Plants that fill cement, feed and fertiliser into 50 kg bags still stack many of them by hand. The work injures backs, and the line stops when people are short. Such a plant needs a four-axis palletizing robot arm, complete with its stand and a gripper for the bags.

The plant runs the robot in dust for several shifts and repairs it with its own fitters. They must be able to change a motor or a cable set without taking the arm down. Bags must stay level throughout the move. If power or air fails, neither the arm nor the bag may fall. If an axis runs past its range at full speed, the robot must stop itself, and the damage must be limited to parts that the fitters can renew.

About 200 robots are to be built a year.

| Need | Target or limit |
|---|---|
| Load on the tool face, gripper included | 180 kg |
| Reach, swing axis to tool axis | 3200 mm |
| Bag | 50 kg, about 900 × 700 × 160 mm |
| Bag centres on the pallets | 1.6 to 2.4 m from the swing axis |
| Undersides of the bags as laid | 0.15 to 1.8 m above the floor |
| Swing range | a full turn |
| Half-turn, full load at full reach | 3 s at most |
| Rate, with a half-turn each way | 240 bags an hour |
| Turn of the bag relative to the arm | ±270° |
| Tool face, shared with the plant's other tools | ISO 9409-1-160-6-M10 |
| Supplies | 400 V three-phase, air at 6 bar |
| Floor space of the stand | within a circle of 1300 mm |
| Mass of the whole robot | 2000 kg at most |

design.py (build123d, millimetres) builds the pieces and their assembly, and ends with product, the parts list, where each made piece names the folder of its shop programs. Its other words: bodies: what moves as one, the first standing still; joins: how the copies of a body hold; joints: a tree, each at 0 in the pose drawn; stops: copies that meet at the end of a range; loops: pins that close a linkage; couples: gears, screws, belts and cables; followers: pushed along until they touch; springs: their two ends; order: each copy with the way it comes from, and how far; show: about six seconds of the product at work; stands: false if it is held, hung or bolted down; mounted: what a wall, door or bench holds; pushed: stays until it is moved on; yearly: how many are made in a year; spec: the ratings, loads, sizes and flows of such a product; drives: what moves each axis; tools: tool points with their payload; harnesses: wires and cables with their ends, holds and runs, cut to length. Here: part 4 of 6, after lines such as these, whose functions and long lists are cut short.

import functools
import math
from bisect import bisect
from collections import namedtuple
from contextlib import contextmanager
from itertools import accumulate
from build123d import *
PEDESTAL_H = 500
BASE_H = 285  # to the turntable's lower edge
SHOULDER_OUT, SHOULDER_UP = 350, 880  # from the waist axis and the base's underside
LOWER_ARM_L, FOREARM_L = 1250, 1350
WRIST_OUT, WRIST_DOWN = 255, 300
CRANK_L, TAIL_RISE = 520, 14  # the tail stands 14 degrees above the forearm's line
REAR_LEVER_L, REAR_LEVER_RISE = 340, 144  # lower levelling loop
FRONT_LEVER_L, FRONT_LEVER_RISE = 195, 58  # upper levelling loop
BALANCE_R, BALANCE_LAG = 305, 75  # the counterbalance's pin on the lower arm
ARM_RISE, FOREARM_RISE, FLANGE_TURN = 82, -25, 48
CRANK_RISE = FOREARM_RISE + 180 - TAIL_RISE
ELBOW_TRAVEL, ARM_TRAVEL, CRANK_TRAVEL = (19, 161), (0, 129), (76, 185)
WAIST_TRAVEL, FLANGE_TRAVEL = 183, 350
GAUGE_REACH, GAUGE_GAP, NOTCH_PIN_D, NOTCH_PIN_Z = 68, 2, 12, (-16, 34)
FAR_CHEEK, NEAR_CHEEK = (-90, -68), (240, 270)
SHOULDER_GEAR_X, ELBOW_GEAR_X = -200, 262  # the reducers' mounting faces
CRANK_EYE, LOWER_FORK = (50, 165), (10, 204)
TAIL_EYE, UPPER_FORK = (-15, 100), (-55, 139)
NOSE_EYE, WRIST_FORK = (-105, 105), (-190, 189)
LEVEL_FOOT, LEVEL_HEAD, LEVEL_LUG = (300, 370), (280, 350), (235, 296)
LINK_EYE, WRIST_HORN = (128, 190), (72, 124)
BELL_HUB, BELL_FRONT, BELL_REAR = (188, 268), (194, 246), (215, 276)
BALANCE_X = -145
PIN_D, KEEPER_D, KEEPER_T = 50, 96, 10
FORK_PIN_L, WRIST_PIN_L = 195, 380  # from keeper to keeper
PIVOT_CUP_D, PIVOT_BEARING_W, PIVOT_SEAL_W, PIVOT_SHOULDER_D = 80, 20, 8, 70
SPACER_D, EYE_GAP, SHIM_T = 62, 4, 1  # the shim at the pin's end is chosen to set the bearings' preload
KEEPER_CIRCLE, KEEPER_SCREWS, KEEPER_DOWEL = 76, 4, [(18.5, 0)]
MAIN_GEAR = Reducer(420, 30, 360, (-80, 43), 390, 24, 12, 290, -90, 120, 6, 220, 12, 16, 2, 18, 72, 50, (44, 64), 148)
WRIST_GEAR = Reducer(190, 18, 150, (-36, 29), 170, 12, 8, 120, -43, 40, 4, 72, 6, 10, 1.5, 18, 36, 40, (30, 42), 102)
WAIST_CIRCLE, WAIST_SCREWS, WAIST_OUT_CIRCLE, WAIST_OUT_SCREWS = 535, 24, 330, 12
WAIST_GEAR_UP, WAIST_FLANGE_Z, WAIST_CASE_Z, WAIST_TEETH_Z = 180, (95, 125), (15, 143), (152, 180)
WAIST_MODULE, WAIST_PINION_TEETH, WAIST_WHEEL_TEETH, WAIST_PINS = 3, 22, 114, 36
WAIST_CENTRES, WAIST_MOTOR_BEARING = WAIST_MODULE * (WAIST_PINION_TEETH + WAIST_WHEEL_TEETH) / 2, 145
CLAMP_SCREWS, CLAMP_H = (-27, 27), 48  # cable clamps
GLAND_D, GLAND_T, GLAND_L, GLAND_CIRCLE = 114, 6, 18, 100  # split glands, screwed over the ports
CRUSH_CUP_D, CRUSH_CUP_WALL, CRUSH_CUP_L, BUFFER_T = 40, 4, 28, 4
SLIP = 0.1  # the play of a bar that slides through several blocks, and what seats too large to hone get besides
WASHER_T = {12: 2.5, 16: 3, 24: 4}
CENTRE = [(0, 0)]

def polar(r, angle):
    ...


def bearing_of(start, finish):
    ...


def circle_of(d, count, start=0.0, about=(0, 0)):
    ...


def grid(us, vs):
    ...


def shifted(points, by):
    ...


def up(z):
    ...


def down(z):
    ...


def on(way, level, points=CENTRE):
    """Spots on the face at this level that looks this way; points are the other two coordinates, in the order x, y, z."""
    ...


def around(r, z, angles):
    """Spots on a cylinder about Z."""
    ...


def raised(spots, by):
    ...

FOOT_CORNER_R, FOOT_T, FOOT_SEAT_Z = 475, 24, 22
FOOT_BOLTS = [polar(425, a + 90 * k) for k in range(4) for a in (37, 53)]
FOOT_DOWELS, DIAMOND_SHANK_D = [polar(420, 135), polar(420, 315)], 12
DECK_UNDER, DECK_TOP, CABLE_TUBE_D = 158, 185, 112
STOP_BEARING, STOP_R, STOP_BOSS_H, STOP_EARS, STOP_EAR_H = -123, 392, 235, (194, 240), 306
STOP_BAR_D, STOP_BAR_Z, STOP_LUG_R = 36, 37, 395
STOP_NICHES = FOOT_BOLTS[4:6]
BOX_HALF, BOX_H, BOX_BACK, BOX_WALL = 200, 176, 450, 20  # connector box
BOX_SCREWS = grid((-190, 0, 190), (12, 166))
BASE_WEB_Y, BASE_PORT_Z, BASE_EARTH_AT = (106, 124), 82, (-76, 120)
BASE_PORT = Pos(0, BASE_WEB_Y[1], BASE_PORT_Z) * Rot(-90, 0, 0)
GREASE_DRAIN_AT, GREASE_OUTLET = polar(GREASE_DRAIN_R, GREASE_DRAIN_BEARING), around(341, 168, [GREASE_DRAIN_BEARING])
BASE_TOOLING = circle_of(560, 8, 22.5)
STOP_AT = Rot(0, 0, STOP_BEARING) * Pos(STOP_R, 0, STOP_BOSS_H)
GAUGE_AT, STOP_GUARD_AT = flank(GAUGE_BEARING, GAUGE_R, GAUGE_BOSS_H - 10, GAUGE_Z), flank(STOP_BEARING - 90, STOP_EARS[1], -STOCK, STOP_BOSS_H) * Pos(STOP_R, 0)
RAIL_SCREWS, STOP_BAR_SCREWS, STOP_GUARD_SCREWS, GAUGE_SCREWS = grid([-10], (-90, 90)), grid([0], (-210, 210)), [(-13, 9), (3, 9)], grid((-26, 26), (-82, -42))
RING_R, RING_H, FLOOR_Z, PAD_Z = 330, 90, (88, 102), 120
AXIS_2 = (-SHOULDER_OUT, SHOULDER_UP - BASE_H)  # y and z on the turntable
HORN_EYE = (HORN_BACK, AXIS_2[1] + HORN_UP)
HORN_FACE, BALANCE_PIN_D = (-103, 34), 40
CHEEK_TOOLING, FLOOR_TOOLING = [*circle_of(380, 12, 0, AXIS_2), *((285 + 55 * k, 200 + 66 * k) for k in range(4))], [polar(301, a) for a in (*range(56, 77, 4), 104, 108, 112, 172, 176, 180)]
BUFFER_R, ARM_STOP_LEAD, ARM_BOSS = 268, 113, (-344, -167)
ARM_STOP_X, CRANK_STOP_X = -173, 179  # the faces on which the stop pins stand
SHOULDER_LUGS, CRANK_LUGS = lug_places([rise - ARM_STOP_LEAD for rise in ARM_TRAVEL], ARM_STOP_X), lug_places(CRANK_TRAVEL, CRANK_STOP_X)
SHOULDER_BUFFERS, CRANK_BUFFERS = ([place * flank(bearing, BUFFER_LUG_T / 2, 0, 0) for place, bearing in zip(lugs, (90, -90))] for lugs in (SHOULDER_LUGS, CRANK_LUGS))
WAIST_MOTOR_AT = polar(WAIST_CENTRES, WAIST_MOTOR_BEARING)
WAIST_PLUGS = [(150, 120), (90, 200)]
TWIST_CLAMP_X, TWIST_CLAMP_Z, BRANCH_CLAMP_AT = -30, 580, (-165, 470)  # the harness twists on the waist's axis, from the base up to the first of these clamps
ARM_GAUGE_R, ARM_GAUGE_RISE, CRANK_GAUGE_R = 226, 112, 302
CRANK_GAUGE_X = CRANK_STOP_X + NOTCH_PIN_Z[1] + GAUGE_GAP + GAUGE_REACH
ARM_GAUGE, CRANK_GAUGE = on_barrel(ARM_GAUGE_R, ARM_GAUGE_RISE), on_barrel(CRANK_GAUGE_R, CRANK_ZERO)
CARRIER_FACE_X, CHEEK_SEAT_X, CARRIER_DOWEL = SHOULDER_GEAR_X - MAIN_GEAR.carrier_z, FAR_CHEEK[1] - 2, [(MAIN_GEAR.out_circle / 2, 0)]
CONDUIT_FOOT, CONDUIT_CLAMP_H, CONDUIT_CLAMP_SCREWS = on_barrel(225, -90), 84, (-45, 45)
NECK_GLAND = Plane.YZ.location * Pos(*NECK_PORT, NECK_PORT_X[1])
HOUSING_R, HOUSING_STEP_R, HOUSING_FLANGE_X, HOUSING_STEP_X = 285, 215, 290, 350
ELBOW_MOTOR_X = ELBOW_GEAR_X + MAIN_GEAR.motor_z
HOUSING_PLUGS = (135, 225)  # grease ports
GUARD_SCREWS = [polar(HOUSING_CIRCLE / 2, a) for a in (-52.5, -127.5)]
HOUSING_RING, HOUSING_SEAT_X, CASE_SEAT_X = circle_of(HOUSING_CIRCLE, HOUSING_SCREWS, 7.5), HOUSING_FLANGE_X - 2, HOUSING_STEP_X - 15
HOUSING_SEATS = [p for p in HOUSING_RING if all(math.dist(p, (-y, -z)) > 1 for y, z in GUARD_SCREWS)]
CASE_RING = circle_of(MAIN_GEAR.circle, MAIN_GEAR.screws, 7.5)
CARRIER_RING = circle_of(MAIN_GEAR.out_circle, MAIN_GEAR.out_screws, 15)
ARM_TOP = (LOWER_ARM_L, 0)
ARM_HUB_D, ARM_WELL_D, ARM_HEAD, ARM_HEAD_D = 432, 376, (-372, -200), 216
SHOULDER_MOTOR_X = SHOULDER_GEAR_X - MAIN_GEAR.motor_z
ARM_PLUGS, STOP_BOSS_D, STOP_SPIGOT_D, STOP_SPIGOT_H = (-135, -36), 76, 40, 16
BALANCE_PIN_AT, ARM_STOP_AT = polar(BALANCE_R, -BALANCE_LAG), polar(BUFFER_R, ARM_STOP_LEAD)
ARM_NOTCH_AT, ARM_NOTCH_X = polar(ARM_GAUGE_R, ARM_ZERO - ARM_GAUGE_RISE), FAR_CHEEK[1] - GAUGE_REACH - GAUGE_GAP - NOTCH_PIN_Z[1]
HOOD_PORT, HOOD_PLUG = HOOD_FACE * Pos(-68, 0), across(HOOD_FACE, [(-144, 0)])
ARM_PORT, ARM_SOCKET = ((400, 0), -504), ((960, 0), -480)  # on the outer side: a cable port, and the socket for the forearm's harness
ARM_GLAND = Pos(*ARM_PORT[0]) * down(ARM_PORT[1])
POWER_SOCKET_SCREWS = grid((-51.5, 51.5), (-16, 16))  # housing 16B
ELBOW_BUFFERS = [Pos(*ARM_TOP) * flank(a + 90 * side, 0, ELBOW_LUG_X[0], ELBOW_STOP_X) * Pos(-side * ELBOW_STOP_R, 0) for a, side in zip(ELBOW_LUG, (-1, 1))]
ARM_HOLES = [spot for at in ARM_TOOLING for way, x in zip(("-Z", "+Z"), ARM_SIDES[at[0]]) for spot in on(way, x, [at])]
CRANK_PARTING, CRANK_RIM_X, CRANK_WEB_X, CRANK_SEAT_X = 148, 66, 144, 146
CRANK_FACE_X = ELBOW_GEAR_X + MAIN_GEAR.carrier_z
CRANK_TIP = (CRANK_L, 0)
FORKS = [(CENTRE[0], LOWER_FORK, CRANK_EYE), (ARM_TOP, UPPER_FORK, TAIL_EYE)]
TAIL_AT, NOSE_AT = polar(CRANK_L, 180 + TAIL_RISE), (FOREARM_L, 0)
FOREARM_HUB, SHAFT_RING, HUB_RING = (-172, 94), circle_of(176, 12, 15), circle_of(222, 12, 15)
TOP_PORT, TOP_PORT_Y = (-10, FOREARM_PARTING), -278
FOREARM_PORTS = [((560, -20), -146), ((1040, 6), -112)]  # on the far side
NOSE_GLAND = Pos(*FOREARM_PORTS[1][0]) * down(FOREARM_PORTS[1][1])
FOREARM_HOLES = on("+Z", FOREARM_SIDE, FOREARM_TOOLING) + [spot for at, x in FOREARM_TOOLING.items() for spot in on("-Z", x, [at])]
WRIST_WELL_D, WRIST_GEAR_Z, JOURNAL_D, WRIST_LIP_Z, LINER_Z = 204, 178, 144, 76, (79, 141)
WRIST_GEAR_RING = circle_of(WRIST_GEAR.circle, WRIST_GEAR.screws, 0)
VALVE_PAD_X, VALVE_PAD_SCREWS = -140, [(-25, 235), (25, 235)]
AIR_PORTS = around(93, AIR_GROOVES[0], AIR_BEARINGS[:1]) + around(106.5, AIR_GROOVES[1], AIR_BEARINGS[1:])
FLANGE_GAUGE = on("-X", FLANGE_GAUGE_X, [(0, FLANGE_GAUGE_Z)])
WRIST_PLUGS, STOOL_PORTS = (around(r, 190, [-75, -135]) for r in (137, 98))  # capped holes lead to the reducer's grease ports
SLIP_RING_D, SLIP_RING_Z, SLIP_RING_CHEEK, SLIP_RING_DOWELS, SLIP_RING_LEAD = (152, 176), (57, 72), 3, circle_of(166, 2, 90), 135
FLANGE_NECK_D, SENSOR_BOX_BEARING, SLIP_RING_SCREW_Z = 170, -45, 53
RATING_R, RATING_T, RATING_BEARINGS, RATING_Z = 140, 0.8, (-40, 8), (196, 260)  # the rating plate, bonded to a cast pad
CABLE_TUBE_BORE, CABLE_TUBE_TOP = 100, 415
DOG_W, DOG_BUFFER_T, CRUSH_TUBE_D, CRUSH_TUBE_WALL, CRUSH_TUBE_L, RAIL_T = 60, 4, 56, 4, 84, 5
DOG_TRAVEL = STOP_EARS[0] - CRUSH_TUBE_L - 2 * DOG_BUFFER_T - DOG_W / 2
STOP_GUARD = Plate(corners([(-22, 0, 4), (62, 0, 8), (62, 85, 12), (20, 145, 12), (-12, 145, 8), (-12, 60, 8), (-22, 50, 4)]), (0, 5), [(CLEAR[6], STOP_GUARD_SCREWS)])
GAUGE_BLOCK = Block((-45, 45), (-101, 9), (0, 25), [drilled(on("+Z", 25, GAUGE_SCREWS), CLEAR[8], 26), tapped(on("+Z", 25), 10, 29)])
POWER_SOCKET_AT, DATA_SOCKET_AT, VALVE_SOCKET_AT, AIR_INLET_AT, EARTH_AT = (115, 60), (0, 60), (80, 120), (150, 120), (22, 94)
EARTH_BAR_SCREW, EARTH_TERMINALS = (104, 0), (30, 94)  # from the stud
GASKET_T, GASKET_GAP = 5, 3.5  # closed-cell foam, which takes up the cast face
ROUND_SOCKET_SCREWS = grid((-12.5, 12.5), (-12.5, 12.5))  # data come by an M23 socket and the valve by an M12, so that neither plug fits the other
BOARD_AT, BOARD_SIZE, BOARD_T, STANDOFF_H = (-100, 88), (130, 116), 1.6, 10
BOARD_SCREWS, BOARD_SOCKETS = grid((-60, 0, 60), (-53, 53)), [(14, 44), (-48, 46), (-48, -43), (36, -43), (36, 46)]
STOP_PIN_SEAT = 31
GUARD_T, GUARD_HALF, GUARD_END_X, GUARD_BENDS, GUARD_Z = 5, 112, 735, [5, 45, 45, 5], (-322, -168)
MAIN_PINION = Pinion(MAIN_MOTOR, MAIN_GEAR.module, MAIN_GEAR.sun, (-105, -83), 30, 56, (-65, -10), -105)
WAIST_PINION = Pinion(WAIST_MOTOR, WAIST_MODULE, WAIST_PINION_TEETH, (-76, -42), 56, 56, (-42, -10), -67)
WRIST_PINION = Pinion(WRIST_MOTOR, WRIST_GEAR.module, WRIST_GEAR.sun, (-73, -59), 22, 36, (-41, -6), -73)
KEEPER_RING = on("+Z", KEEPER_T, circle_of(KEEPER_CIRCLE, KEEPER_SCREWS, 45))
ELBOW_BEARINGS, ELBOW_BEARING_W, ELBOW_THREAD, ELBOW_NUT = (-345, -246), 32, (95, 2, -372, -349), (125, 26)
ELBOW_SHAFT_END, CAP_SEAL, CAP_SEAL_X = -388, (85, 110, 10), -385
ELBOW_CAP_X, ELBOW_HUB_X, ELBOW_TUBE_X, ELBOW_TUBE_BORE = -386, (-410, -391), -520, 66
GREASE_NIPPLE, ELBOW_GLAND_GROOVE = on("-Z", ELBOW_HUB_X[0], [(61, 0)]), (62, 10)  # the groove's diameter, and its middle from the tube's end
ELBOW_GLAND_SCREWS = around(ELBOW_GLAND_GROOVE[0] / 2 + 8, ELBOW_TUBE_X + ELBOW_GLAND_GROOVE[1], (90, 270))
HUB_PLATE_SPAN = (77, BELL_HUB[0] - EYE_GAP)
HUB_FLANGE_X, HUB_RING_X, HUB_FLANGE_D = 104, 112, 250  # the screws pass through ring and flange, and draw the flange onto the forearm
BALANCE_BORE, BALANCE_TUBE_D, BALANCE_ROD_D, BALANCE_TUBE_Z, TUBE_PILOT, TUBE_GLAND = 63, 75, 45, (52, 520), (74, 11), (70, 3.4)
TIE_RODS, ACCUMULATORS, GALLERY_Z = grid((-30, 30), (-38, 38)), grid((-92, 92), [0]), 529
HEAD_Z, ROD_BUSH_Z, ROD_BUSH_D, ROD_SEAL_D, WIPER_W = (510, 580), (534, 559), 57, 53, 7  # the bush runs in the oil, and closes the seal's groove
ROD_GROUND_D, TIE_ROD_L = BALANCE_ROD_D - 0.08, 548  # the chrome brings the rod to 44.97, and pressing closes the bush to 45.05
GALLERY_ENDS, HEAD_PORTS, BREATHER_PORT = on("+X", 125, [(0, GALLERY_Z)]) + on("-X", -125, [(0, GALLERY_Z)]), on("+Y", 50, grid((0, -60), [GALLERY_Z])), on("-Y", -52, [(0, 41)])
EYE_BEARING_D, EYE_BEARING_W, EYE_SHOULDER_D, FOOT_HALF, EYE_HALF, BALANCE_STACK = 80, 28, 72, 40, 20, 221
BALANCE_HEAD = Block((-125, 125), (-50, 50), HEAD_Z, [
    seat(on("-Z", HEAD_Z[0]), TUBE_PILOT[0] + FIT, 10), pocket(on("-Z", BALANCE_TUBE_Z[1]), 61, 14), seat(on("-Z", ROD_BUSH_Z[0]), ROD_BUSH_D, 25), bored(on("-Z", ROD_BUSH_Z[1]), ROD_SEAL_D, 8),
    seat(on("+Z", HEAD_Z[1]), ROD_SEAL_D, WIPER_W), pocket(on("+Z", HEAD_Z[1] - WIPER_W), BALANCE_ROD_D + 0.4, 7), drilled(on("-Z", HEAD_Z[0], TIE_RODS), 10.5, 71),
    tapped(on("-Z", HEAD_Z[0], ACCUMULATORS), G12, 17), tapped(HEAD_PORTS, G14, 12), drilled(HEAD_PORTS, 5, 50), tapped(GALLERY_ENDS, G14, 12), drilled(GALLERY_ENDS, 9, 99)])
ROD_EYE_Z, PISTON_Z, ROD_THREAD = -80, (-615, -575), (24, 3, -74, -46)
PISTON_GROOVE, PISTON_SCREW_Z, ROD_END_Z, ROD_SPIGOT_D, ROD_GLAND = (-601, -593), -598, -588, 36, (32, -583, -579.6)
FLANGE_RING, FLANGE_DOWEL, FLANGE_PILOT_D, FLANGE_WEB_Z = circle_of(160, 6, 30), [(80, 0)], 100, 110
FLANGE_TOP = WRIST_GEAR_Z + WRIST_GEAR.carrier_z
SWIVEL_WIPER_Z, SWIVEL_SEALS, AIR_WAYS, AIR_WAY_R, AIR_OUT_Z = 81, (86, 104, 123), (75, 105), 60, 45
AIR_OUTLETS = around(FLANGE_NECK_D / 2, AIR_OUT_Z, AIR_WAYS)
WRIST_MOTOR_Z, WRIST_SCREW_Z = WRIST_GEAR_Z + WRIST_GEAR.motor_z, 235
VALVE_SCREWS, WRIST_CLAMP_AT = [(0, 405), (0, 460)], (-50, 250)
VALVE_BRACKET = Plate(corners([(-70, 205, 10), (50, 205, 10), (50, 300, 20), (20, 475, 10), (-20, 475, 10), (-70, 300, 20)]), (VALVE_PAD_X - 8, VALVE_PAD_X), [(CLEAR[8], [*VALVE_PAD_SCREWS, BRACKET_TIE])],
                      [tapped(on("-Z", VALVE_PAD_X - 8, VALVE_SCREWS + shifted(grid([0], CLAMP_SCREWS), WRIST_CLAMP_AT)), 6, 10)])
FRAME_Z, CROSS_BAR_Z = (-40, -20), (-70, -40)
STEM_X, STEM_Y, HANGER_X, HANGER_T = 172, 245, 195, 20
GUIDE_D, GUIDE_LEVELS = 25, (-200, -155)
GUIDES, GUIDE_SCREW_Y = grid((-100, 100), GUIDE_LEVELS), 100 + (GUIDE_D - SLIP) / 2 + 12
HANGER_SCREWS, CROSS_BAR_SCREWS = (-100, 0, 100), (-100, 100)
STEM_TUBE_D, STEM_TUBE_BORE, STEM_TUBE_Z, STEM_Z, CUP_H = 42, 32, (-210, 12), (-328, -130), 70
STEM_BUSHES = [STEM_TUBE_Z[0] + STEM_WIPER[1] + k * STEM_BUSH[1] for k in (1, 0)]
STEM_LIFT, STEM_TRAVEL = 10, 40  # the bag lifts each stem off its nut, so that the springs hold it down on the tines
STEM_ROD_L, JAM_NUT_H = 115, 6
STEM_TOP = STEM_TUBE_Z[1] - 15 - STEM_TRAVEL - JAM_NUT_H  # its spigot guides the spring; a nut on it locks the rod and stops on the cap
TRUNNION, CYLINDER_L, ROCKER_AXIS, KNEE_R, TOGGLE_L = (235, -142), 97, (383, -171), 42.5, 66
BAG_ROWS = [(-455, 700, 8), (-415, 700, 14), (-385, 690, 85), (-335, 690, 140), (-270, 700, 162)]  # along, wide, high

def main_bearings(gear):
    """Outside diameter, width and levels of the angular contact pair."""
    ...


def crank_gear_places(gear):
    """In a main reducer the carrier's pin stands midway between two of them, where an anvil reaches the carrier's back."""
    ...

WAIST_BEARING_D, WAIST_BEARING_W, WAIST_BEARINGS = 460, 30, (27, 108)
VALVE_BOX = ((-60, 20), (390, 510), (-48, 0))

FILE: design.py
def make_bag():
    with BuildPart() as bag:
        for y, wide, high in BAG_ROWS + [(-y, wide, high) for y, wide, high in BAG_ROWS[::-1]]:
            with BuildSketch(Plane.XZ.offset(-y)):
                RectangleRounded(wide, high, 0.42 * high, align=(Align.CENTER, Align.MIN))
        loft(ruled=True)
    return bag.part


def along(start, length, rise):
    return start[0] - polar(length, rise)[0], start[1] + polar(length, rise)[1]


def link(start, rise):
    return Plane(origin=(0, *start), x_dir=(0, *along((0, 0), 1, rise)), z_dir=(1, 0, 0)).location


def point(frame, *xyz):
    return [round(v, 3) for v in (frame * Pos(*xyz or (0, 0, 0))).position]


def heading(frame, *xyz):
    return [round(v, 6) for v in (frame * Pos(*xyz or (0, 0, 1))).position - frame.position]


def places(frame, spots):
    return [frame * Plane(origin=at, z_dir=way).location for at, way in spots]


SHOULDER = (-SHOULDER_OUT, PEDESTAL_H + SHOULDER_UP)
ELBOW = along(SHOULDER, LOWER_ARM_L, ARM_RISE)
NOSE = along(ELBOW, FOREARM_L, FOREARM_RISE)
ACROSS = Plane.YZ.location
BASE, TABLE = up(PEDESTAL_H), up(PEDESTAL_H + BASE_H)
BARREL, ARM, CRANK = (link(SHOULDER, rise) for rise in (0, ARM_RISE, CRANK_RISE))
FOREARM, BELL = link(ELBOW, FOREARM_RISE), link(ELBOW, 0)
DRIVE_ROD = link(along(SHOULDER, CRANK_L, CRANK_RISE), ARM_RISE)
LEVEL_ROD = link(along(SHOULDER, REAR_LEVER_L, REAR_LEVER_RISE), ARM_RISE)
UPPER_LINK = link(along(ELBOW, FRONT_LEVER_L, FRONT_LEVER_RISE), FOREARM_RISE)
WRIST = Pos(0, NOSE[0] - WRIST_OUT, NOSE[1] - WRIST_DOWN)
FLANGE = WRIST * Rot(0, 0, FLANGE_TURN)
PANEL = BASE * Plane(origin=(0, BOX_BACK + GASKET_GAP, 0), x_dir=(-1, 0, 0), z_dir=(0, 1, 0)).location
STOP, HORN = BASE * STOP_AT * ACROSS, TABLE * ACROSS * Pos(*HORN_EYE)


def balance_line(rise):
    return Vector(0, *along(AXIS_2, BALANCE_R, rise + BALANCE_LAG)) - Vector(0, *HORN_EYE)


BALANCE = TABLE * Plane(origin=(BALANCE_X, *HORN_EYE), x_dir=(1, 0, 0), z_dir=balance_line(ARM_RISE)).location
BALANCE_L = balance_line(ARM_RISE).length
BALANCE_ROD = BALANCE * up(BALANCE_L)

# ---------------------------------------------------------------- the assembly, step by step
PLACES, BODIES, STEPS = {}, {"ground": []}, [[]]
JOINS, JOINTS, LOOPS, COUPLES, STOPS, SPRINGS, DRIVES = [], [], [], [], [], [], []
# Screws of reducers, motors and stops are class 12.9, on hardened washers where these are drawn. In and on the aluminium castings, which are all heat-treated to T6,
# they are tightened to 45 kN (M12) and 80 kN (M16): a main reducer's case then holds 25 kN m by friction. All screws, studs and the rod eye go in with threadlocker
# The fixed faces of the grease rooms are closed with flange sealant, and pipe threads with thread sealant
STANDARDS = {"Screw": "ISO4762", "Bolt": "ISO4017", "Button screw": "ISO7380", "Countersunk screw": "ISO10642", "Set screw": "ISO4026"}


def copy(name, body, *spots):
    """Places copies of a piece on a body, and gives their names."""
    known = PLACES.setdefault(name, [])
    names = [f"{name}-{len(known) + k + 1}" for k in range(len(spots))]
    known += spots
    BODIES.setdefault(body, []).extend(names)
    return names


def fit(names, way=None, travel=0, then=()):
    """then: the further moves of a crooked way, from the place outward."""
    STEPS[-1].append({"put": names, **({"path": [[w * travel for w in way], *then]} if then else {"from": way, "travel": travel} if way else {})})
    return names


def put(name, body, spots, travel, then=()):
    """Copies that come in along their own Z."""
    ways = {}
    for spot, copy_name in zip(spots, names := copy(name, body, *spots)):
        ways.setdefault(tuple(heading(spot)), []).append(copy_name)
    for way, alike in ways.items():
        fit(alike, list(way), travel, then)
    return names


def screws(d, length, body, frame, spots, kind="Screw", then=()):
    return put(f"{kind} M{d}x{length}", body, places(frame, spots), length + 2, then)


def washered_screws(d, length, body, frame, spots):
    put(f"Washer M{d}", body, places(frame, spots), 20)
    screws(d, length, body, frame, raised(spots, WASHER_T[d]))


@contextmanager
def aside(name, way, travel, then=()):
    """What is put within is built on the bench, and then comes in as one."""
    STEPS.append([])
    yield
    STEPS[0].append({"group": name, "steps": STEPS.pop()})
    fit(["@" + name], way, travel, then)


def joint(name, kind, on_body, moves, frame, **more):
    JOINTS.append({"name": name, "type": kind, "on": on_body, "moves": moves, "at": point(frame), "axis": heading(frame), **more})


def loop(first, second, frame):
    LOOPS.append({"between": [first, second], "at": point(frame), "axis": heading(frame)})


def join(kind, first, others):
    JOINS.extend([first[0], other, kind] for other in others)


NEAR, FAR, ABOVE, BELOW = [1, 0, 0], [-1, 0, 0], [0, 0, 1], [0, 0, -1]


def fit_reducer(size, gear, axis, case, carrier):
    """case, carrier: each a body and a frame. Gives all the copies, and the three crank gears."""
    _, width, levels = main_bearings(gear)
    shell, hub = copy(f"{size} reducer case", *case), copy(f"{size} reducer carrier", *carrier)
    rings = copy(f"{size} reducer bearing", case[0], *(case[1] * up(z) for z in levels)) + copy(f"{size} reducer seal", case[0], case[1] * up(gear.case_z[0]))
    wheels = []
    for k, place in enumerate(crank_gear_places(gear), 1):
        name = f"{axis} crank gear {k}"
        wheels += copy(f"{size} reducer crank gear", name, carrier[1] * place)
        joint(name, "hinge", carrier[0], name, carrier[1] * place)
        COUPLES.append({"follows": name, "drive": axis, "ratio": -gear.pins, "between": [wheels[-1], *(shell if axis == "shoulder" else hub)], "unit": True})
    return shell + hub + rings + wheels, wheels


def sun_gearing(axis, gear):
    return {"drive": axis, "ratio": 1 + gear.pins * gear.planet / gear.sun, "planet": True}


def fit_motor(size, pinion, axis, body, frame, rotor_frame, wheels, gearing, **ratings):
    """wheels: what the pinion meshes with."""
    motor, rotor_body = pinion.motor, f"{axis} rotor"
    with aside(f"{axis} motor", heading(frame), 130):
        stator, rotor = copy(f"{size} motor stator", body, frame), copy(f"{size} motor rotor", rotor_body, rotor_frame)
        fit(stator + rotor + copy(f"{size} motor brake", body, frame) + copy(f"{size} motor resolver", body, frame))
        fit(copy(f"Key {motor.key_w}x{motor.key_h}", rotor_body, rotor_frame), heading(rotor_frame, 1, 0, 0), 12)
        teeth = fit(copy(f"{size} pinion", rotor_body, rotor_frame), heading(frame, 0, 0, -1), motor.shaft_l)
        screws(motor.shaft_screw, (3 * motor.shaft_screw - motor.shaft_l - pinion.screw_z) // 5 * 5, rotor_body, rotor_frame, on("-Z", pinion.screw_z))
    screws(motor.screw, motor.screw_l, body, frame, on("+Z", motor.flange_t, circle_of(motor.circle, 4, 45)))
    joint(rotor_body, "hinge", body, rotor_body, frame)
    COUPLES.append({"follows": rotor_body, "between": teeth + wheels[:1], **gearing})
    DRIVES.append({"joint": axis, "by": stator + rotor, "brake": True, **ratings})


def faces(frame, span):
    return [frame * down(span[0]), frame * up(span[1])]


def fit_bearings(host, body, frame, span, pin_body, free_side=None):
    """Two tapered roller bearings, back to back, and their seals; on an overhung pin the free side (0 far, 1 near) has a spacer."""
    for side, face in enumerate(faces(frame, span)):
        floor = face * up(-PIVOT_BEARING_W - PIVOT_SEAL_W)
        rings = fit(copy("Pivot bearing cup", body, floor) + copy("Pivot bearing cone", pin_body, floor), heading(face), 30)
        join("press", host, rings[:1] + put("Pivot seal", body, [face * up(-PIVOT_SEAL_W)], 10))
        if side == free_side:
            put("Spacer", pin_body, [face * up(-PIVOT_SEAL_W)], 10)


def fit_link(name, body, frame, *eyes):
    """Starts a group with a link; eyes: place, span, the pin's body, and an overhung pin's free side."""
    host = fit(copy(name, body, frame))
    for at, *pivot in eyes:
        fit_bearings(host, body, frame * Pos(*at), *pivot)
    return host


def fit_keeper(body, face, name="Keeper"):
    keeper = put(name, body, [face], 12)
    if name == "Fixed keeper":
        join("press", keeper, put("Dowel 6x20", body, places(face, on("+Z", KEEPER_T - 20, KEEPER_DOWEL)), 22))
        screws(6, 20, body, face, KEEPER_RING, "Countersunk screw")
    screws(12, 30, body, face, on("+Z", KEEPER_T), "Countersunk screw")


def fit_collar_pin(name, body, host, face, back=None):
    """It is pressed in at one face of its boss, and drawn home from the back."""
    join("press", host, put(name, body, [face], 110))
    if back:
        fit_keeper(body, back)


def close_pivot(body, face):
    """The shim on the pin's end sets the bearings when the keeper is drawn onto it."""
    put("Shim", body, [face * up(-SHIM_T)], 4)
    fit_keeper(body, face)


def fit_balance_pin(body, frame, start):
    fit(copy("Balance pin", body, frame * up(start)), FAR, BALANCE_STACK + 2)
    for face in faces(frame, (start, start + BALANCE_STACK)):
        fit_keeper(body, face)


def fit_fork(kind, body, frame, fork, length, eye_span):
    put(f"{kind} sleeve", body, [face * up(-PIVOT_SEAL_W) for face in faces(frame, eye_span)], eye_span[0] - fork[0] + 10)
    put(f"{kind} pin", body, [frame * up(fork[0])], length + 2)
    fit_keeper(body, frame * down(fork[0]), "Fixed keeper")
    close_pivot(body, frame * up(fork[0] + length))


def fit_cartridge(body, frame, spots, then=()):
    put("Gauge cartridge", body, places(frame, spots), GAUGE_REACH + 2, then)


def fit_caps(name, body, host, *spots):
    join("press", host, put(name, body, spots, 22))


def plug_holes(body, host, frame, spots):
    join("press", host, put("Hole plug", body, places(frame, raised(spots, -8)), 10))


def fit_gland(name, body, port):
    put(name, body, [port], 22)
    screws(6, 16, body, port, on("+Z", GLAND_T, circle_of(GLAND_CIRCLE, 4, 45)))


def fit_buffer(body, face, then=()):
    cup = put("Crush cup", body, [face], 5, then)
    put("Button screw M8x16", body, [face * up(CRUSH_CUP_WALL)], 45, then)
    join("press", cup, pad := put("Buffer", body, [face * up(CRUSH_CUP_L)], 5, then))
    return pad[0]


def assemble_pedestal():
    floor = fit(copy("Pedestal floor", "ground", Pos()))
    walls = [fit(copy("Pedestal wall", "ground", Rot(0, 0, a)), ABOVE, 20)[0] for a in (0, 180)]
    top = put("Pedestal top", "ground", [Pos()], 20)
    join("weld", floor, walls)
    join("weld", top, walls)
    join("weld", walls, walls[1:])
    for name, at in zip(("Dowel 20x45", "Diamond pin"), FOOT_DOWELS):
        join("press", top, put(name, "ground", [BASE * Pos(*at, -22) * Rot(0, 0, bearing_of(*FOOT_DOWELS))], 30))


def assemble_waist():
    gear = BASE * up(WAIST_GEAR_UP)
    with aside("waist", ABOVE, 40):
        table = fit(copy("Turntable", "turntable", TABLE))
        plug_holes("turntable", table, TABLE, on("+Z", FLOOR_Z[1], FLOOR_TOOLING))
        join("press", table, put("Tube seal", "turntable", [TABLE * down(114)], 120))
        bearing = TABLE * up(80)
        with aside("waist reducer", BELOW, 110):  # the bearing is pressed on by its inner ring, while a tube through the carrier's bore backs the gear
            case, wheel = copy("Waist reducer case", "turntable", gear), copy("Waist reducer centre gear", "centre gear", gear * Rot(0, 0, WAIST_MOTOR_BEARING))
            fit(case + wheel + copy("Waist reducer carrier", "ground", gear) + copy("Waist reducer bearing", "turntable", *(gear * up(z) for z in WAIST_BEARINGS))
                + copy("Waist reducer seal", "turntable", gear * up(WAIST_CASE_Z[0])))
            rings = fit(copy("Centre bearing outer ring", "turntable", bearing) + copy("Centre bearing inner ring", "centre gear", bearing), ABOVE, 20)
            join("press", wheel, rings[1:])
        screws(12, 55, "turntable", gear, on("-Z", WAIST_FLANGE_Z[0], circle_of(WAIST_CIRCLE, WAIST_SCREWS)))
        with aside("base", BELOW, 110):
            base = fit(copy("Base", "ground", BASE))
            plug_holes("ground", base, BASE, on("+Z", WAIST_GEAR_UP, BASE_TOOLING))
            put("Socket plug", "ground", places(BASE, GREASE_OUTLET), 12)
        screws(16, 50, "ground", BASE, on("-Z", DECK_UNDER, circle_of(WAIST_OUT_CIRCLE, WAIST_OUT_SCREWS)))
        join("press", base, fit(copy("Cable tube", "ground", BASE), BELOW, 420))
    for at in FOOT_BOLTS:
        away = [[*(polar(200, STOP_BEARING) if at in STOP_NICHES else at), 0]]
        put("Washer M24", "ground", [BASE * Pos(*at, FOOT_SEAT_Z)], 60, away)
        screws(24, 55, "ground", BASE, on("+Z", FOOT_SEAT_Z + WASHER_T[24], [at]), "Bolt", away)
    joint("waist", "hinge", "ground", "turntable", TABLE, range=[-WAIST_TRAVEL, WAIST_TRAVEL])
    joint("centre gear", "hinge", "turntable", "centre gear", TABLE)
    COUPLES.append({"follows": "centre gear", "drive": "waist", "ratio": -WAIST_PINS, "between": wheel + case, "unit": True})
    fit_motor("Waist", WAIST_PINION, "waist", "turntable", WAIST_MOTOR_PAD, WAIST_MOTOR_PAD * Rot(0, 0, WAIST_MOTOR_BEARING + 180), wheel, {"drive": "centre gear", "ratio": -WAIST_WHEEL_TEETH / WAIST_PINION_TEETH}, rated=4200, peak=8000, speed=105)
    put("Socket plug", "turntable", places(TABLE, on("+Z", FLOOR_Z[1], WAIST_PLUGS)), 12)


def fit_clamp(name, body, frame, length, height=CLAMP_H, holes=CLAMP_SCREWS, then=()):
    put(name, body, [frame], 60, then)
    screws(6, length, body, frame, on("+Z", height, grid(holes, [0])), then=then)


TWIST_CLAMP, BRANCH_CLAMP = TABLE * ACROSS * Pos(0, TWIST_CLAMP_Z, TWIST_CLAMP_X), TABLE * ACROSS * Pos(*BRANCH_CLAMP_AT, FAR_CHEEK[1])
CONDUIT_CLAMP = TABLE * ACROSS * Pos(*CONDUIT_FOOT, FAR_CHEEK[1])
VALVE = WRIST * ACROSS * up(VALVE_BRACKET.span[0])
WRIST_CLAMP = VALVE * Pos(*WRIST_CLAMP_AT) * Rot(180, 0, 90)
BOARD = PANEL * Pos(*BOARD_AT, -STANDOFF_H) * Rot(0, 180, 0)
EARTH_BAR = PANEL * Pos(*EARTH_AT) * down(0)


def assemble_base_fittings():
    bar, guard, gauge, buffers = STOP * Pos(0, STOP_BAR_Z) * Rot(0, 90, 0), BASE * STOP_GUARD_AT, BASE * GAUGE_AT, []
    put("Stop rail", "ground", [BASE * STOP_AT], 80)
    screws(6, 20, "ground", BASE * STOP_AT, on("+Z", RAIL_T, RAIL_SCREWS), "Countersunk screw")
    dog = fit(copy("Stop dog", "stop dog", STOP), ABOVE, 60)
    for k, tube in enumerate((bar * up(DOG_BUFFER_T - STOP_EARS[0]), bar * down(STOP_EARS[0] - DOG_BUFFER_T)), 1):
        with aside(f"crush tube {k}", heading(STOP), 80):
            join("press", fit(copy("Crush tube", "ground", tube)), ends := put("Dog buffer", "ground", faces(tube, (0, CRUSH_TUBE_L)), 8))
        buffers += ends
    join("press", put("Stop bar", "ground", [bar], 2 * STOP_EARS[1]), buffers)
    screws(8, 16, "ground", BASE * STOP_AT, on("+Z", STOP_BAR_Z + (STOP_BAR_D - SLIP) / 2 + 16, STOP_BAR_SCREWS), "Set screw")
    put("Stop guard", "ground", [guard], 10)
    screws(6, 16, "ground", guard, on("+Z", STOP_GUARD.span[1], STOP_GUARD_SCREWS))
    joint("stop dog", "slide", "ground", "stop dog", bar, range=[-DOG_TRAVEL, DOG_TRAVEL])
    STOPS.extend({"joint": "stop dog", "at": side * DOG_TRAVEL, "between": [*dog, buffer]} for side, buffer in zip((-1, 1), buffers[1::2]))
    put("Gauge block", "ground", [gauge], 10)
    screws(8, 40, "ground", gauge, GAUGE_BLOCK.cuts[0].spots)
    fit_cartridge("ground", gauge, GAUGE_BLOCK.cuts[1].spots)


def assemble_connector_plate():
    with aside("connector plate", heading(PANEL), 40):
        plate = fit(copy("Connector plate", "ground", PANEL))
        join("glue", plate, fit(copy("Plate gasket", "ground", PANEL * up(-GASKET_T)), heading(PANEL, 0, 0, -1), 10))
        put("Motor socket", "ground", [PANEL * Pos(*POWER_SOCKET_AT, 5)], 20)
        screws(4, 10, "ground", PANEL, on("+Z", 9, shifted(POWER_SOCKET_SCREWS, POWER_SOCKET_AT)))
        for name, at in (("Data socket", DATA_SOCKET_AT), ("Valve socket", VALVE_SOCKET_AT)):
            put(name, "ground", [PANEL * Pos(*at, 5)], 20)
            screws(3, 8, "ground", PANEL, on("+Z", 8, shifted(ROUND_SOCKET_SCREWS, at)))
        put("Air inlet", "ground", [PANEL * Pos(*AIR_INLET_AT, 5)], 20)
        put("Earth stud", "ground", [PANEL * Pos(*EARTH_AT, 5)], 22)
        put("Inlet nut", "ground", places(PANEL, on("-Z", 0, [AIR_INLET_AT])), 13)
        put("Earth bar", "ground", [EARTH_BAR], 15)
        screws(4, 8, "ground", EARTH_BAR, on("+Z", 3, [EARTH_BAR_SCREW]))
        put("Nut M8", "ground", [EARTH_BAR * up(3)], 15)
        put("Standoff", "ground", places(PANEL, on("-Z", 0, shifted(BOARD_SCREWS, BOARD_AT))), 8)
        put("Resolver board", "ground", [BOARD], 10)
        screws(3, 8, "ground", BOARD, on("+Z", BOARD_T, BOARD_SCREWS))
    screws(6, 20, "ground", PANEL, on("+Z", 5, BOX_SCREWS))


def fit_stop_pin(body, frame):
    put("Stop pin", body, [frame], STOP_SPIGOT_H + 4)
    screws(16, 80, body, frame, on("+Z", STOP_PIN_SEAT))


SHOULDER_MOTOR, ELBOW_MOTOR = ARM * down(SHOULDER_MOTOR_X), BARREL * up(ELBOW_MOTOR_X) * Rot(0, 0, 180)
WAIST_MOTOR_PAD, FLANGE_MOTOR = TABLE * Pos(*WAIST_MOTOR_AT, PAD_Z), WRIST * up(WRIST_MOTOR_Z) * Rot(0, 0, -90)

ARM_COUPLING = ARM * Pos(*ARM_SOCKET[0]) * down(ARM_SOCKET[1])


def assemble_shoulder():
    for lug, face in zip(CRANK_LUGS, CRANK_BUFFERS):
        fit_buffer("turntable", TABLE * face, [[BUFFER_R * v for v in heading(lug, -1, 0, 0)], [300, 0, 0]])
    for face in SHOULDER_BUFFERS:
        fit_buffer("turntable", TABLE * face, [[-300, 0, 0]])
    fit_cartridge("turntable", TABLE, on("+X", FAR_CHEEK[1], [ARM_GAUGE]), [[60, 0, 0], [0, 0, 200]])
    fit_collar_pin("Lug pin", "turntable", ["Turntable-1"], LEVEL_ROD * up(LEVEL_LUG[1]))
    screws(12, 35, "turntable", LEVEL_ROD, on("-Z", LEVEL_LUG[0]), "Countersunk screw", [[0, -200, 300]])
    head = ARM * Pos(*ARM_TOP)
    with aside("lower arm", FAR, 100):
        arm = fit(copy("Lower arm", "lower arm", ARM))
        joint("shoulder", "hinge", "turntable", "lower arm", BARREL, range=[ARM_RISE - rise for rise in ARM_TRAVEL[::-1]], after={"elbow": -18})
        with aside("shoulder reducer", NEAR, 70):  # its pin is pressed in on the bench, before the arm hides the carrier's back
            reducer, wheels = fit_reducer("Shoulder", MAIN_GEAR, "shoulder", ("lower arm", ARM * down(SHOULDER_GEAR_X)), ("turntable", BARREL * down(SHOULDER_GEAR_X)))
            fit(reducer)
            join("press", reducer[1:], put("Diamond pin 16x32", "turntable", places(BARREL, on("+Z", CARRIER_FACE_X, CARRIER_DOWEL)), 20))
        screws(12, 55, "lower arm", ARM, on("+Z", SHOULDER_GEAR_X + MAIN_GEAR.flange_t, CASE_RING))
        fit_stop_pin("lower arm", ARM * Pos(*ARM_STOP_AT, ARM_STOP_X) * Rot(0, 0, ARM_STOP_LEAD))
        join("press", arm, put("Notch pin", "lower arm", [ARM * Pos(*ARM_NOTCH_AT, ARM_NOTCH_X)], 20))
        put("Socket plug", "lower arm", places(ARM, around(ARM_HUB_D / 2 + 1, -252, ARM_PLUGS)), 12)
        for seat_at in (head * down(ELBOW_BEARINGS[0] + ELBOW_BEARING_W), head * up(ELBOW_BEARINGS[1])):
            rings = fit(copy("Elbow bearing cup", "lower arm", seat_at) + copy("Elbow bearing cone", "forearm", seat_at), heading(seat_at), 62)
            join("press", arm, rings[:1])
        join("press", arm, put("Elbow seal", "lower arm", [head * up(ARM_HEAD[1] - 12)], 15))
        plug_holes("lower arm", arm, ARM, ARM_HOLES)
        put("Hood plug", "lower arm", places(ARM, HOOD_PLUG), 16)
        assemble_counterbalance()
    fit_balance_pin("turntable", HORN, HORN_FACE[1] - BALANCE_STACK)
    washered_screws(16, 70, "turntable", BARREL, on("+Z", CHEEK_SEAT_X, CARRIER_RING))
    # Weight and payload ask 5.4 kN m at the shoulder with the arm level, and leave the drive 1.2 kN m at most beside the counterbalance.
    fit_motor("Main", MAIN_PINION, "shoulder", "lower arm", SHOULDER_MOTOR, BARREL * down(SHOULDER_MOTOR_X), wheels, sun_gearing("shoulder", MAIN_GEAR), rated=5100, peak=13500, speed=95)


def assemble_elbow_drive():
    """Crank and reducer are screwed together on the bench, lowered between the cheeks, and pushed into the housing's seat."""
    fit(copy("Gear housing", "turntable", BARREL), NEAR, 20)
    washered_screws(12, 45, "turntable", BARREL, on("+Z", HOUSING_SEAT_X, HOUSING_SEATS))
    put("Socket plug", "turntable", places(BARREL, around(HOUSING_STEP_R, 326, HOUSING_PLUGS)), 12)
    with aside("crank", FAR, 93, [[0, *along((0, 0), 600, 130)]]):
        reducer, wheels = fit_reducer("Elbow", MAIN_GEAR, "elbow", ("turntable", BARREL * up(ELBOW_GEAR_X)), ("crank", CRANK * up(ELBOW_GEAR_X)))
        fit(reducer)
        join("press", reducer[1:], put("Diamond pin 16x32", "crank", places(CRANK, on("-Z", CRANK_FACE_X, CARRIER_DOWEL)), 20))
        crank = fit(copy("Crank", "crank", CRANK), FAR, 20)
        washered_screws(16, 55, "crank", CRANK, on("-Z", CRANK_SEAT_X, CARRIER_RING))
        fit_bearings(crank, "crank", CRANK * Pos(*CRANK_TIP), CRANK_EYE, "drive rod")
        fit_stop_pin("crank", CRANK * Pos(BUFFER_R, 0, CRANK_STOP_X))
        join("press", crank, put("Notch pin", "crank", [CRANK * Pos(CRANK_GAUGE_R, 0, CRANK_STOP_X)], 20))
    washered_screws(12, 100, "turntable", BARREL, on("+Z", CASE_SEAT_X, CASE_RING))
    fit_cartridge("turntable", TABLE, on("+X", CRANK_GAUGE_X, [CRANK_GAUGE]))
    joint("elbow", "hinge", "turntable", "crank", BARREL, range=[CRANK_RISE - rise for rise in CRANK_TRAVEL[::-1]], after={"shoulder": 40})
    # Weight and payload ask 3.3 kN m at the crank with the forearm level.
    fit_motor("Main", MAIN_PINION, "elbow", "turntable", ELBOW_MOTOR, CRANK * up(ELBOW_MOTOR_X), wheels, sun_gearing("elbow", MAIN_GEAR), rated=5100, peak=13500, speed=95)
    fit(copy("Motor guard", "turntable", Pos(0, *SHOULDER)), NEAR, 10)
    screws(12, 50, "turntable", Pos(0, *SHOULDER), on("+X", HOUSING_FLANGE_X + GUARD_T, GUARD_SCREWS))


def assemble_body_harness():
    """Clamps and glands are split, and are closed round the harness as it is laid. Its two ends hang out far enough to be wired to the connector plate and the arm's socket, which go on last."""
    screws(8, 16, "ground", BASE, on("+Y", BASE_WEB_Y[1], [BASE_EARTH_AT]))
    fit_gland("Base gland", "ground", BASE * BASE_PORT)
    join("press", ["Cable tube-1"], put("Tube grommet", "ground", [BASE * up(CABLE_TUBE_TOP)], 130, [[200, 100, 100]]))
    fit_clamp("Conduit clamp", "turntable", CONDUIT_CLAMP, 100, CONDUIT_CLAMP_H, CONDUIT_CLAMP_SCREWS, [[0, -110, 0], [0, -110, 170], [0, 0, 600]])
    for clamp in (BRANCH_CLAMP, TWIST_CLAMP):
        fit_clamp("Harness clamp", "turntable", clamp, 60)
    for name, body, port in (("Cable gland", "turntable", TABLE * NECK_GLAND), ("Cable gland", "lower arm", ARM * ARM_GLAND), ("Hood gland", "lower arm", ARM * HOOD_PORT)):
        fit_gland(name, body, port)
    put("Arm socket", "lower arm", [ARM_COUPLING], 20)
    screws(4, 10, "lower arm", ARM_COUPLING, on("+Z", 4, POWER_SOCKET_SCREWS))
    put("Arm plug", "lower arm", [ARM_COUPLING], 20)


def assemble_forearm():
    buffers = [fit_buffer("lower arm", ARM * face) for face in ELBOW_BUFFERS]
    with aside("forearm", NEAR, 180):
        forearm = fit_link("Forearm", "forearm", FOREARM, (TAIL_AT, TAIL_EYE, "drive rod"), (NOSE_AT, NOSE_EYE, "wrist"))
        plug_holes("forearm", forearm, FOREARM, FOREARM_HOLES)
        fit(copy("Elbow shaft", "forearm", FOREARM), FAR, 12)
        screws(12, 30, "forearm", FOREARM, on("-Z", -181, SHAFT_RING))
        fit_caps("Port cap", "forearm", forearm, *places(FOREARM, on("-Z", FOREARM_PORTS[0][1], FOREARM_PORTS[0][:1]) + on("-Y", TOP_PORT_Y, [TOP_PORT])))
        with aside("hub plate", NEAR, 40):
            fit_collar_pin("Hub pin", "forearm", fit(copy("Hub plate", "forearm", FOREARM)), *faces(FOREARM, HUB_PLATE_SPAN)[::-1])
        put("Clamp ring", "forearm", [FOREARM], 190)
        screws(8, 35, "forearm", FOREARM, on("+Z", HUB_RING_X, HUB_RING), "Countersunk screw")
    bends = [CRANK_RISE - ARM_RISE - bend for bend in ELBOW_TRAVEL]
    joint("forearm pivot", "hinge", "lower arm", "forearm", FOREARM, range=bends[::-1])
    STOPS.extend({"joint": "forearm pivot", "at": at, "between": ["Forearm-1", buffer]} for at, buffer in zip(bends, buffers))
    put("Locknut", "forearm", [FOREARM * down(ELBOW_BEARINGS[0])], 46)
    head = ARM * Pos(*ARM_TOP)
    with aside("elbow cap", FAR, 25):
        cap = fit(copy("Elbow cap", "lower arm", head))
        join("press", cap, fit(copy("Elbow tube", "lower arm", head), FAR, 22) + put("Cap seal", "lower arm", [head * up(CAP_SEAL_X)], 20))
        put("Grease nipple", "lower arm", places(head, GREASE_NIPPLE), 10)
    screws(8, 30, "lower arm", head, on("-Z", ELBOW_CAP_X, circle_of(184, 6)))
    fit(copy("Drive rod", "drive rod", DRIVE_ROD), heading(link(SHOULDER, 155), 1, 0, 0), 200)
    for at, fork, eye_span in FORKS:
        fit_fork("Fork", "drive rod", DRIVE_ROD * Pos(*at), fork, FORK_PIN_L, eye_span)
    joint("crank pin", "hinge", "crank", "drive rod", DRIVE_ROD)
    loop("drive rod", "forearm", DRIVE_ROD * Pos(*ARM_TOP))


def assemble_levelling():
    """Bell crank and upper link go onto the pins of forearm and wrist together; the levelling rod follows."""
    horn, head = UPPER_LINK * Pos(*NOSE_AT), LEVEL_ROD * Pos(*ARM_TOP)
    with aside("bell crank", NEAR, 110):
        bell_crank = fit_link("Bell crank", "bell crank", BELL, (CENTRE[0], BELL_HUB, "forearm", 1))
        fit_collar_pin("Link pin", "bell crank", bell_crank, *faces(UPPER_LINK, BELL_FRONT))
        fit_collar_pin("Rod pin", "bell crank", bell_crank, *faces(head, BELL_REAR)[::-1])
        with aside("upper link", FAR, 75):
            tube = fit(copy("Link tube", "upper link", UPPER_LINK))
            for free_side, (pivot, pin_body) in enumerate(((UPPER_LINK, "bell crank"), (horn, "wrist"))):
                link_end = put("Link end", "upper link", [pivot], 62)
                join("weld", tube, link_end)
                fit_bearings(link_end, "upper link", pivot, LINK_EYE, pin_body, free_side)
        close_pivot("bell crank", UPPER_LINK * down(LINK_EYE[0] - EYE_GAP))
    close_pivot("forearm", FOREARM * up(BELL_HUB[1] + EYE_GAP))
    close_pivot("wrist", horn * up(LINK_EYE[1] + EYE_GAP))
    joint("bell crank pivot", "hinge", "forearm", "bell crank", BELL)
    joint("upper link pivot", "hinge", "bell crank", "upper link", UPPER_LINK)
    loop("upper link", "wrist", horn)
    with aside("levelling rod", NEAR, 85):
        fit_link("Levelling rod", "levelling rod", LEVEL_ROD, (CENTRE[0], LEVEL_FOOT, "turntable", 1), (ARM_TOP, LEVEL_HEAD, "bell crank", 1))
    close_pivot("turntable", LEVEL_ROD * up(LEVEL_FOOT[1] + EYE_GAP))
    close_pivot("bell crank", head * up(LEVEL_HEAD[1] + EYE_GAP))
    joint("levelling rod pivot", "hinge", "turntable", "levelling rod", LEVEL_ROD)
    loop("levelling rod", "bell crank", LEVEL_ROD * Pos(*ARM_TOP))


def assemble_wrist():
    gear, horn = up(WRIST_GEAR_Z), UPPER_LINK * Pos(*NOSE_AT)
    with aside("wrist", [0, -1, 0], 180):
        wrist = fit(copy("Wrist body", "wrist", WRIST))
        join("glue", wrist, put("Swivel liner", "wrist", [WRIST], 450))
        join("press", wrist, put("Link pin", "wrist", [horn * up(WRIST_HORN[1])], 55) + put("Dowel 6x20", "wrist", places(WRIST, on("-Z", WRIST_LIP_Z + 11, SLIP_RING_DOWELS)), 14))
        joint("wrist pivot", "hinge", "forearm", "wrist", FOREARM * Pos(*NOSE_AT))
        joint("flange", "hinge", "wrist", "flange", WRIST, range=[-FLANGE_TRAVEL - FLANGE_TURN, FLANGE_TRAVEL - FLANGE_TURN])
        reducer, wheels = fit_reducer("Wrist", WRIST_GEAR, "flange", ("wrist", WRIST * gear), ("flange", FLANGE * gear))
        fit(reducer, ABOVE, 400)
        put("Motor stool", "wrist", [WRIST], 350)
        screws(8, 90, "wrist", WRIST, on("+Z", WRIST_SCREW_Z, WRIST_GEAR_RING))
        fit_motor("Wrist", WRIST_PINION, "flange", "wrist", FLANGE_MOTOR, FLANGE * up(WRIST_MOTOR_Z), wheels, sun_gearing("flange", WRIST_GEAR), rated=450, peak=1000, speed=300)
        fit_keeper("wrist", horn * down(WRIST_HORN[0]))
        with aside("tool flange", BELOW, 70):
            flange = fit(copy("Tool flange", "flange", FLANGE))
            fit(copy("Slip ring rotor", "flange", FLANGE) + copy("Slip ring stator", "wrist", WRIST), ABOVE, FLANGE_TOP - SLIP_RING_Z[0] + 2)
            screws(6, 8, "flange", FLANGE, around(FLANGE_NECK_D / 2 + 8, SLIP_RING_SCREW_Z, [SENSOR_BOX_BEARING]), "Set screw")
            put("Swivel wiper", "flange", [FLANGE * up(SWIVEL_WIPER_Z)], FLANGE_TOP - SWIVEL_WIPER_Z + 2)
            for z in SWIVEL_SEALS:
                put("Swivel seal", "flange", [FLANGE * up(z)], FLANGE_TOP - z + 2)
            put("Socket plug", "flange", places(FLANGE, on("-Z", 1, [polar(AIR_WAY_R, a) for a in AIR_WAYS])), 14)
        screws(10, 40, "flange", FLANGE, on("-Z", FLANGE_WEB_Z, circle_of(WRIST_GEAR.out_circle, WRIST_GEAR.out_screws, 15)))
        put("Tee fitting", "flange", [FLANGE * Plane(at, (0, 0, 1), way).location for at, way in AIR_OUTLETS], 10)
        put("Air fitting", "wrist", places(WRIST, AIR_PORTS), 10)
        fit_cartridge("wrist", WRIST, FLANGE_GAUGE)
        put("Socket plug", "wrist", places(WRIST, STOOL_PORTS), 52)
        fit_caps("Access cap", "wrist", wrist, *places(WRIST, WRIST_PLUGS))
        join("glue", wrist, fit(copy("Rating plate", "wrist", WRIST * Rot(0, 0, RATING_BEARINGS[0])), NEAR, 20))
        fit(copy("Valve bracket", "wrist", WRIST * ACROSS), FAR, 10)
        screws(8, 20, "wrist", VALVE, on("-Z", 0, VALVE_PAD_SCREWS))
        fit(copy("Valve block", "wrist", VALVE), FAR, 10)
        screws(6, 55, "wrist", VALVE, on("-Z", VALVE_BOX[2][0], VALVE_SCREWS))
    fit_fork("Wrist", "wrist", link(NOSE, 0), WRIST_FORK, WRIST_PIN_L, NOSE_EYE)


def assemble_forearm_harness():
    head = ARM * Pos(*ARM_TOP)
    put("Elbow gland", "lower arm", [head * down(ELBOW_TUBE_X)], 22)
    screws(6, 8, "lower arm", head, ELBOW_GLAND_SCREWS, "Set screw")
    fit_gland("Nose gland", "forearm", FOREARM * NOSE_GLAND)
    fit_clamp("Wrist clamp", "wrist", WRIST_CLAMP, 55)


def fit_eye_bearing(end, host, body, pin_body, frame, half):
    """The frame's Z looks out of the bearing's seat."""
    floor = frame * up(-EYE_BEARING_W / 2)
    rings = fit(copy("Eye bearing outer ring", body, floor) + copy("Eye bearing inner ring", pin_body, floor), heading(frame), half + EYE_BEARING_W)
    join("press", host, rings[:1] + put(f"{end} ring", body, [frame * up(half)], half))
    put(f"{end} spacer", pin_body, faces(frame, (-EYE_BEARING_W / 2, EYE_BEARING_W / 2)), half)


def assemble_counterbalance():
    barrel, piston_rod = "balance barrel", "balance rod"
    forward, back = heading(BALANCE), heading(BALANCE, 0, 0, -1)
    with aside("counterbalance", NEAR, 80):
        head = fit(copy("Balance head", barrel, BALANCE))
        join("press", head, fit(copy("Rod seal", barrel, BALANCE * up(ROD_BUSH_Z[1])), back, 60))
        join("press", head, fit(copy("Rod bush", barrel, BALANCE), back, 52))
        join("press", head, put("Rod wiper", barrel, [BALANCE * up(HEAD_Z[1] - WIPER_W)], 10))
        for name, port in zip(("Socket plug", "Bursting disc", "Filling valve", "Pressure gauge"), GALLERY_ENDS + HEAD_PORTS):
            put(name, barrel, [BALANCE * Plane(port[0], port[1].cross(Vector(0, 0, 1)), port[1]).location], 12)
        with aside("piston", back, 545):
            fit(copy("Piston rod", piston_rod, BALANCE_ROD))
            fit(copy("Rod O-ring", piston_rod, BALANCE_ROD * up(ROD_GLAND[1])), back, 10)
            piston = fit(copy("Piston", piston_rod, BALANCE_ROD), back, 16)
            screws(16, 40, piston_rod, BALANCE_ROD, on("-Z", PISTON_SCREW_Z))
            fit(copy("Piston seal", piston_rod, BALANCE_ROD * up(PISTON_GROOVE[0])), back, 24)
        rod_eye = put("Rod eye", piston_rod, [BALANCE_ROD], 30)
        join("press", head, fit(copy("Tube O-ring", barrel, BALANCE * down(BALANCE_TUBE_Z[1])), back, 470))  # squeezed between tube and seat
        fit(copy("Balance tube", barrel, BALANCE), back, 470)
        o_ring = fit(copy("Tube O-ring", barrel, BALANCE * up(BALANCE_TUBE_Z[0])), back, 5)
        foot = fit(copy("Balance foot", barrel, BALANCE), back, 14)
        join("press", foot, o_ring)
        put("Breather", barrel, places(BALANCE, BREATHER_PORT), 10)
        put("Tie rod", barrel, places(BALANCE, on("+Z", HEAD_Z[1] + 12, TIE_RODS)), TIE_ROD_L + 4)
        put("Nut M10", barrel, places(BALANCE, on("+Z", BALANCE_HEAD.zs[1], TIE_RODS)), 14)
        put("Accumulator", barrel, places(BALANCE, on("-Z", BALANCE_HEAD.zs[0], ACCUMULATORS)), 16)
        fit_eye_bearing("Foot", foot, barrel, "turntable", BALANCE * ACROSS * down(0), FOOT_HALF)
        fit_eye_bearing("Eye", rod_eye, piston_rod, "lower arm", BALANCE_ROD * ACROSS, EYE_HALF)
    ear = ARM * Pos(*BALANCE_PIN_AT)
    fit_balance_pin("lower arm", ear, ARM_BOSS[0])
    joint("balance pivot", "hinge", "turntable", barrel, HORN * up(BALANCE_X))
    ends = [tube_z - BALANCE_L - piston_z for tube_z, piston_z in zip(BALANCE_TUBE_Z, PISTON_Z)]
    joint("balance stroke", "slide", barrel, piston_rod, BALANCE, range=ends)
    STOPS.extend({"joint": "balance stroke", "at": at, "between": piston + end} for at, end in zip(ends, (foot, head)))
    loop(piston_rod, "lower arm", ear * up(BALANCE_X))


def assemble_gripper_frame():
    put_below = functools.partial(fit, way=BELOW, travel=10)
    side_view = FLANGE * ACROSS
    with aside("gripper frame", BELOW, 20):
        plate = fit(copy("Frame plate", "flange", FLANGE))
        put("Adapter", "flange", [FLANGE], 10)
        join("press", plate, put("Dowel 10x50", "flange", places(FLANGE, on("+Z", FRAME_Z[0], FLANGE_DOWEL)), 50))
        put_below(copy("Hanger", "flange", side_view * up(-HANGER_X), side_view * up(HANGER_X)))
        screws(10, 40, "flange", FLANGE, on("+Z", FRAME_Z[1], grid((-HANGER_X, HANGER_X), HANGER_SCREWS)))
        put_below(copy("Cross bar", "flange", FLANGE * Pos(0, -STEM_Y), FLANGE * Pos(0, STEM_Y)))
        screws(10, 40, "flange", FLANGE, on("+Z", FRAME_Z[1], grid(CROSS_BAR_SCREWS, (-STEM_Y, STEM_Y))))
    screws(10, 55, "flange", FLANGE, on("-Z", FRAME_Z[0], FLANGE_RING))
    fit(copy("Guide bar", "flange", *(side_view * Pos(*at) for at in GUIDES)), heading(side_view), 600)
    for x in (-HANGER_X, HANGER_X):
        for way, y in (("-Y", -GUIDE_SCREW_Y), ("+Y", GUIDE_SCREW_Y)):
            screws(8, 12, "flange", FLANGE, on(way, y, grid([x], GUIDE_LEVELS)), "Set screw")
    for k, (x, y) in enumerate(grid((-STEM_X, STEM_X), (-STEM_Y, STEM_Y)), 1):
        stem, frame = f"stem {k}", FLANGE * Pos(x, y)
        with aside(stem, BELOW, 120):
            tube = fit(copy("Stem tube", "flange", frame))
            cap = put("Stem cap", "flange", [frame], 18)
            join("press", tube, cap)
            for name, z in (*(("Stem bush", z) for z in STEM_BUSHES), ("Stem wiper", STEM_TUBE_Z[0])):
                join("press", tube, fit(copy(name, "flange", frame * up(z)), BELOW, 70))
            spring = fit(copy("Stem spring", "flange", frame * up(STEM_Z[1])), BELOW, 210)
            with aside(f"plunger {k}", BELOW, 250):
                fit(copy("Stem", stem, frame))
                put("Stem rod", stem, [frame * up(38 + STEM_LIFT)], 25)
                jam_nut = put("Jam nut M12", stem, [frame * up(STEM_TOP)], STEM_ROD_L)
                fit(copy("Cup", stem, frame * up(STEM_Z[0])), BELOW, 20)
            nut = put("Locking nut M12", stem, [frame * up(STEM_TUBE_Z[1] + 10 + STEM_LIFT)], 18)
        screws(8, 12, "flange", frame, on("+X" if x > 0 else "-X", math.copysign(STEM_TUBE_D / 2 + 12, x), [(0, -55)]), "Set screw")
        joint(stem, "slide", "flange", stem, frame, range=[-STEM_LIFT, STEM_TRAVEL])  # it is also free to turn
        STOPS.extend({"joint": stem, "at": at, "between": moving + cap} for at, moving in ((-STEM_LIFT, nut), (STEM_TRAVEL, jam_nut)))
        SPRINGS.append({"copy": spring[0], "from": ["flange", point(frame, 0, 0, STEM_TUBE_Z[1] - 15)], "to": [stem, point(frame, 0, 0, STEM_Z[1])]})


JAW_SIDES = {"right": FLANGE, "left": FLANGE * Rot(0, 0, 180)}
CYLINDER_AT = Plane.XZ.location * Pos(*TRUNNION)


def fit_clevis_pin(kind, body, frame, half, shim=0):
    put(f"{kind} pin", body, [frame * up(-shim / 2)], 2 * half + shim + 6)
    if shim:
        put(f"{kind} shim", body, [frame * down(-half)], 10)
    fit(copy(f"{kind} clip", body, frame * Rot(0, 0, -90) * down(-half - shim - 0.05)), heading(frame, 0, 1, 0), 20)
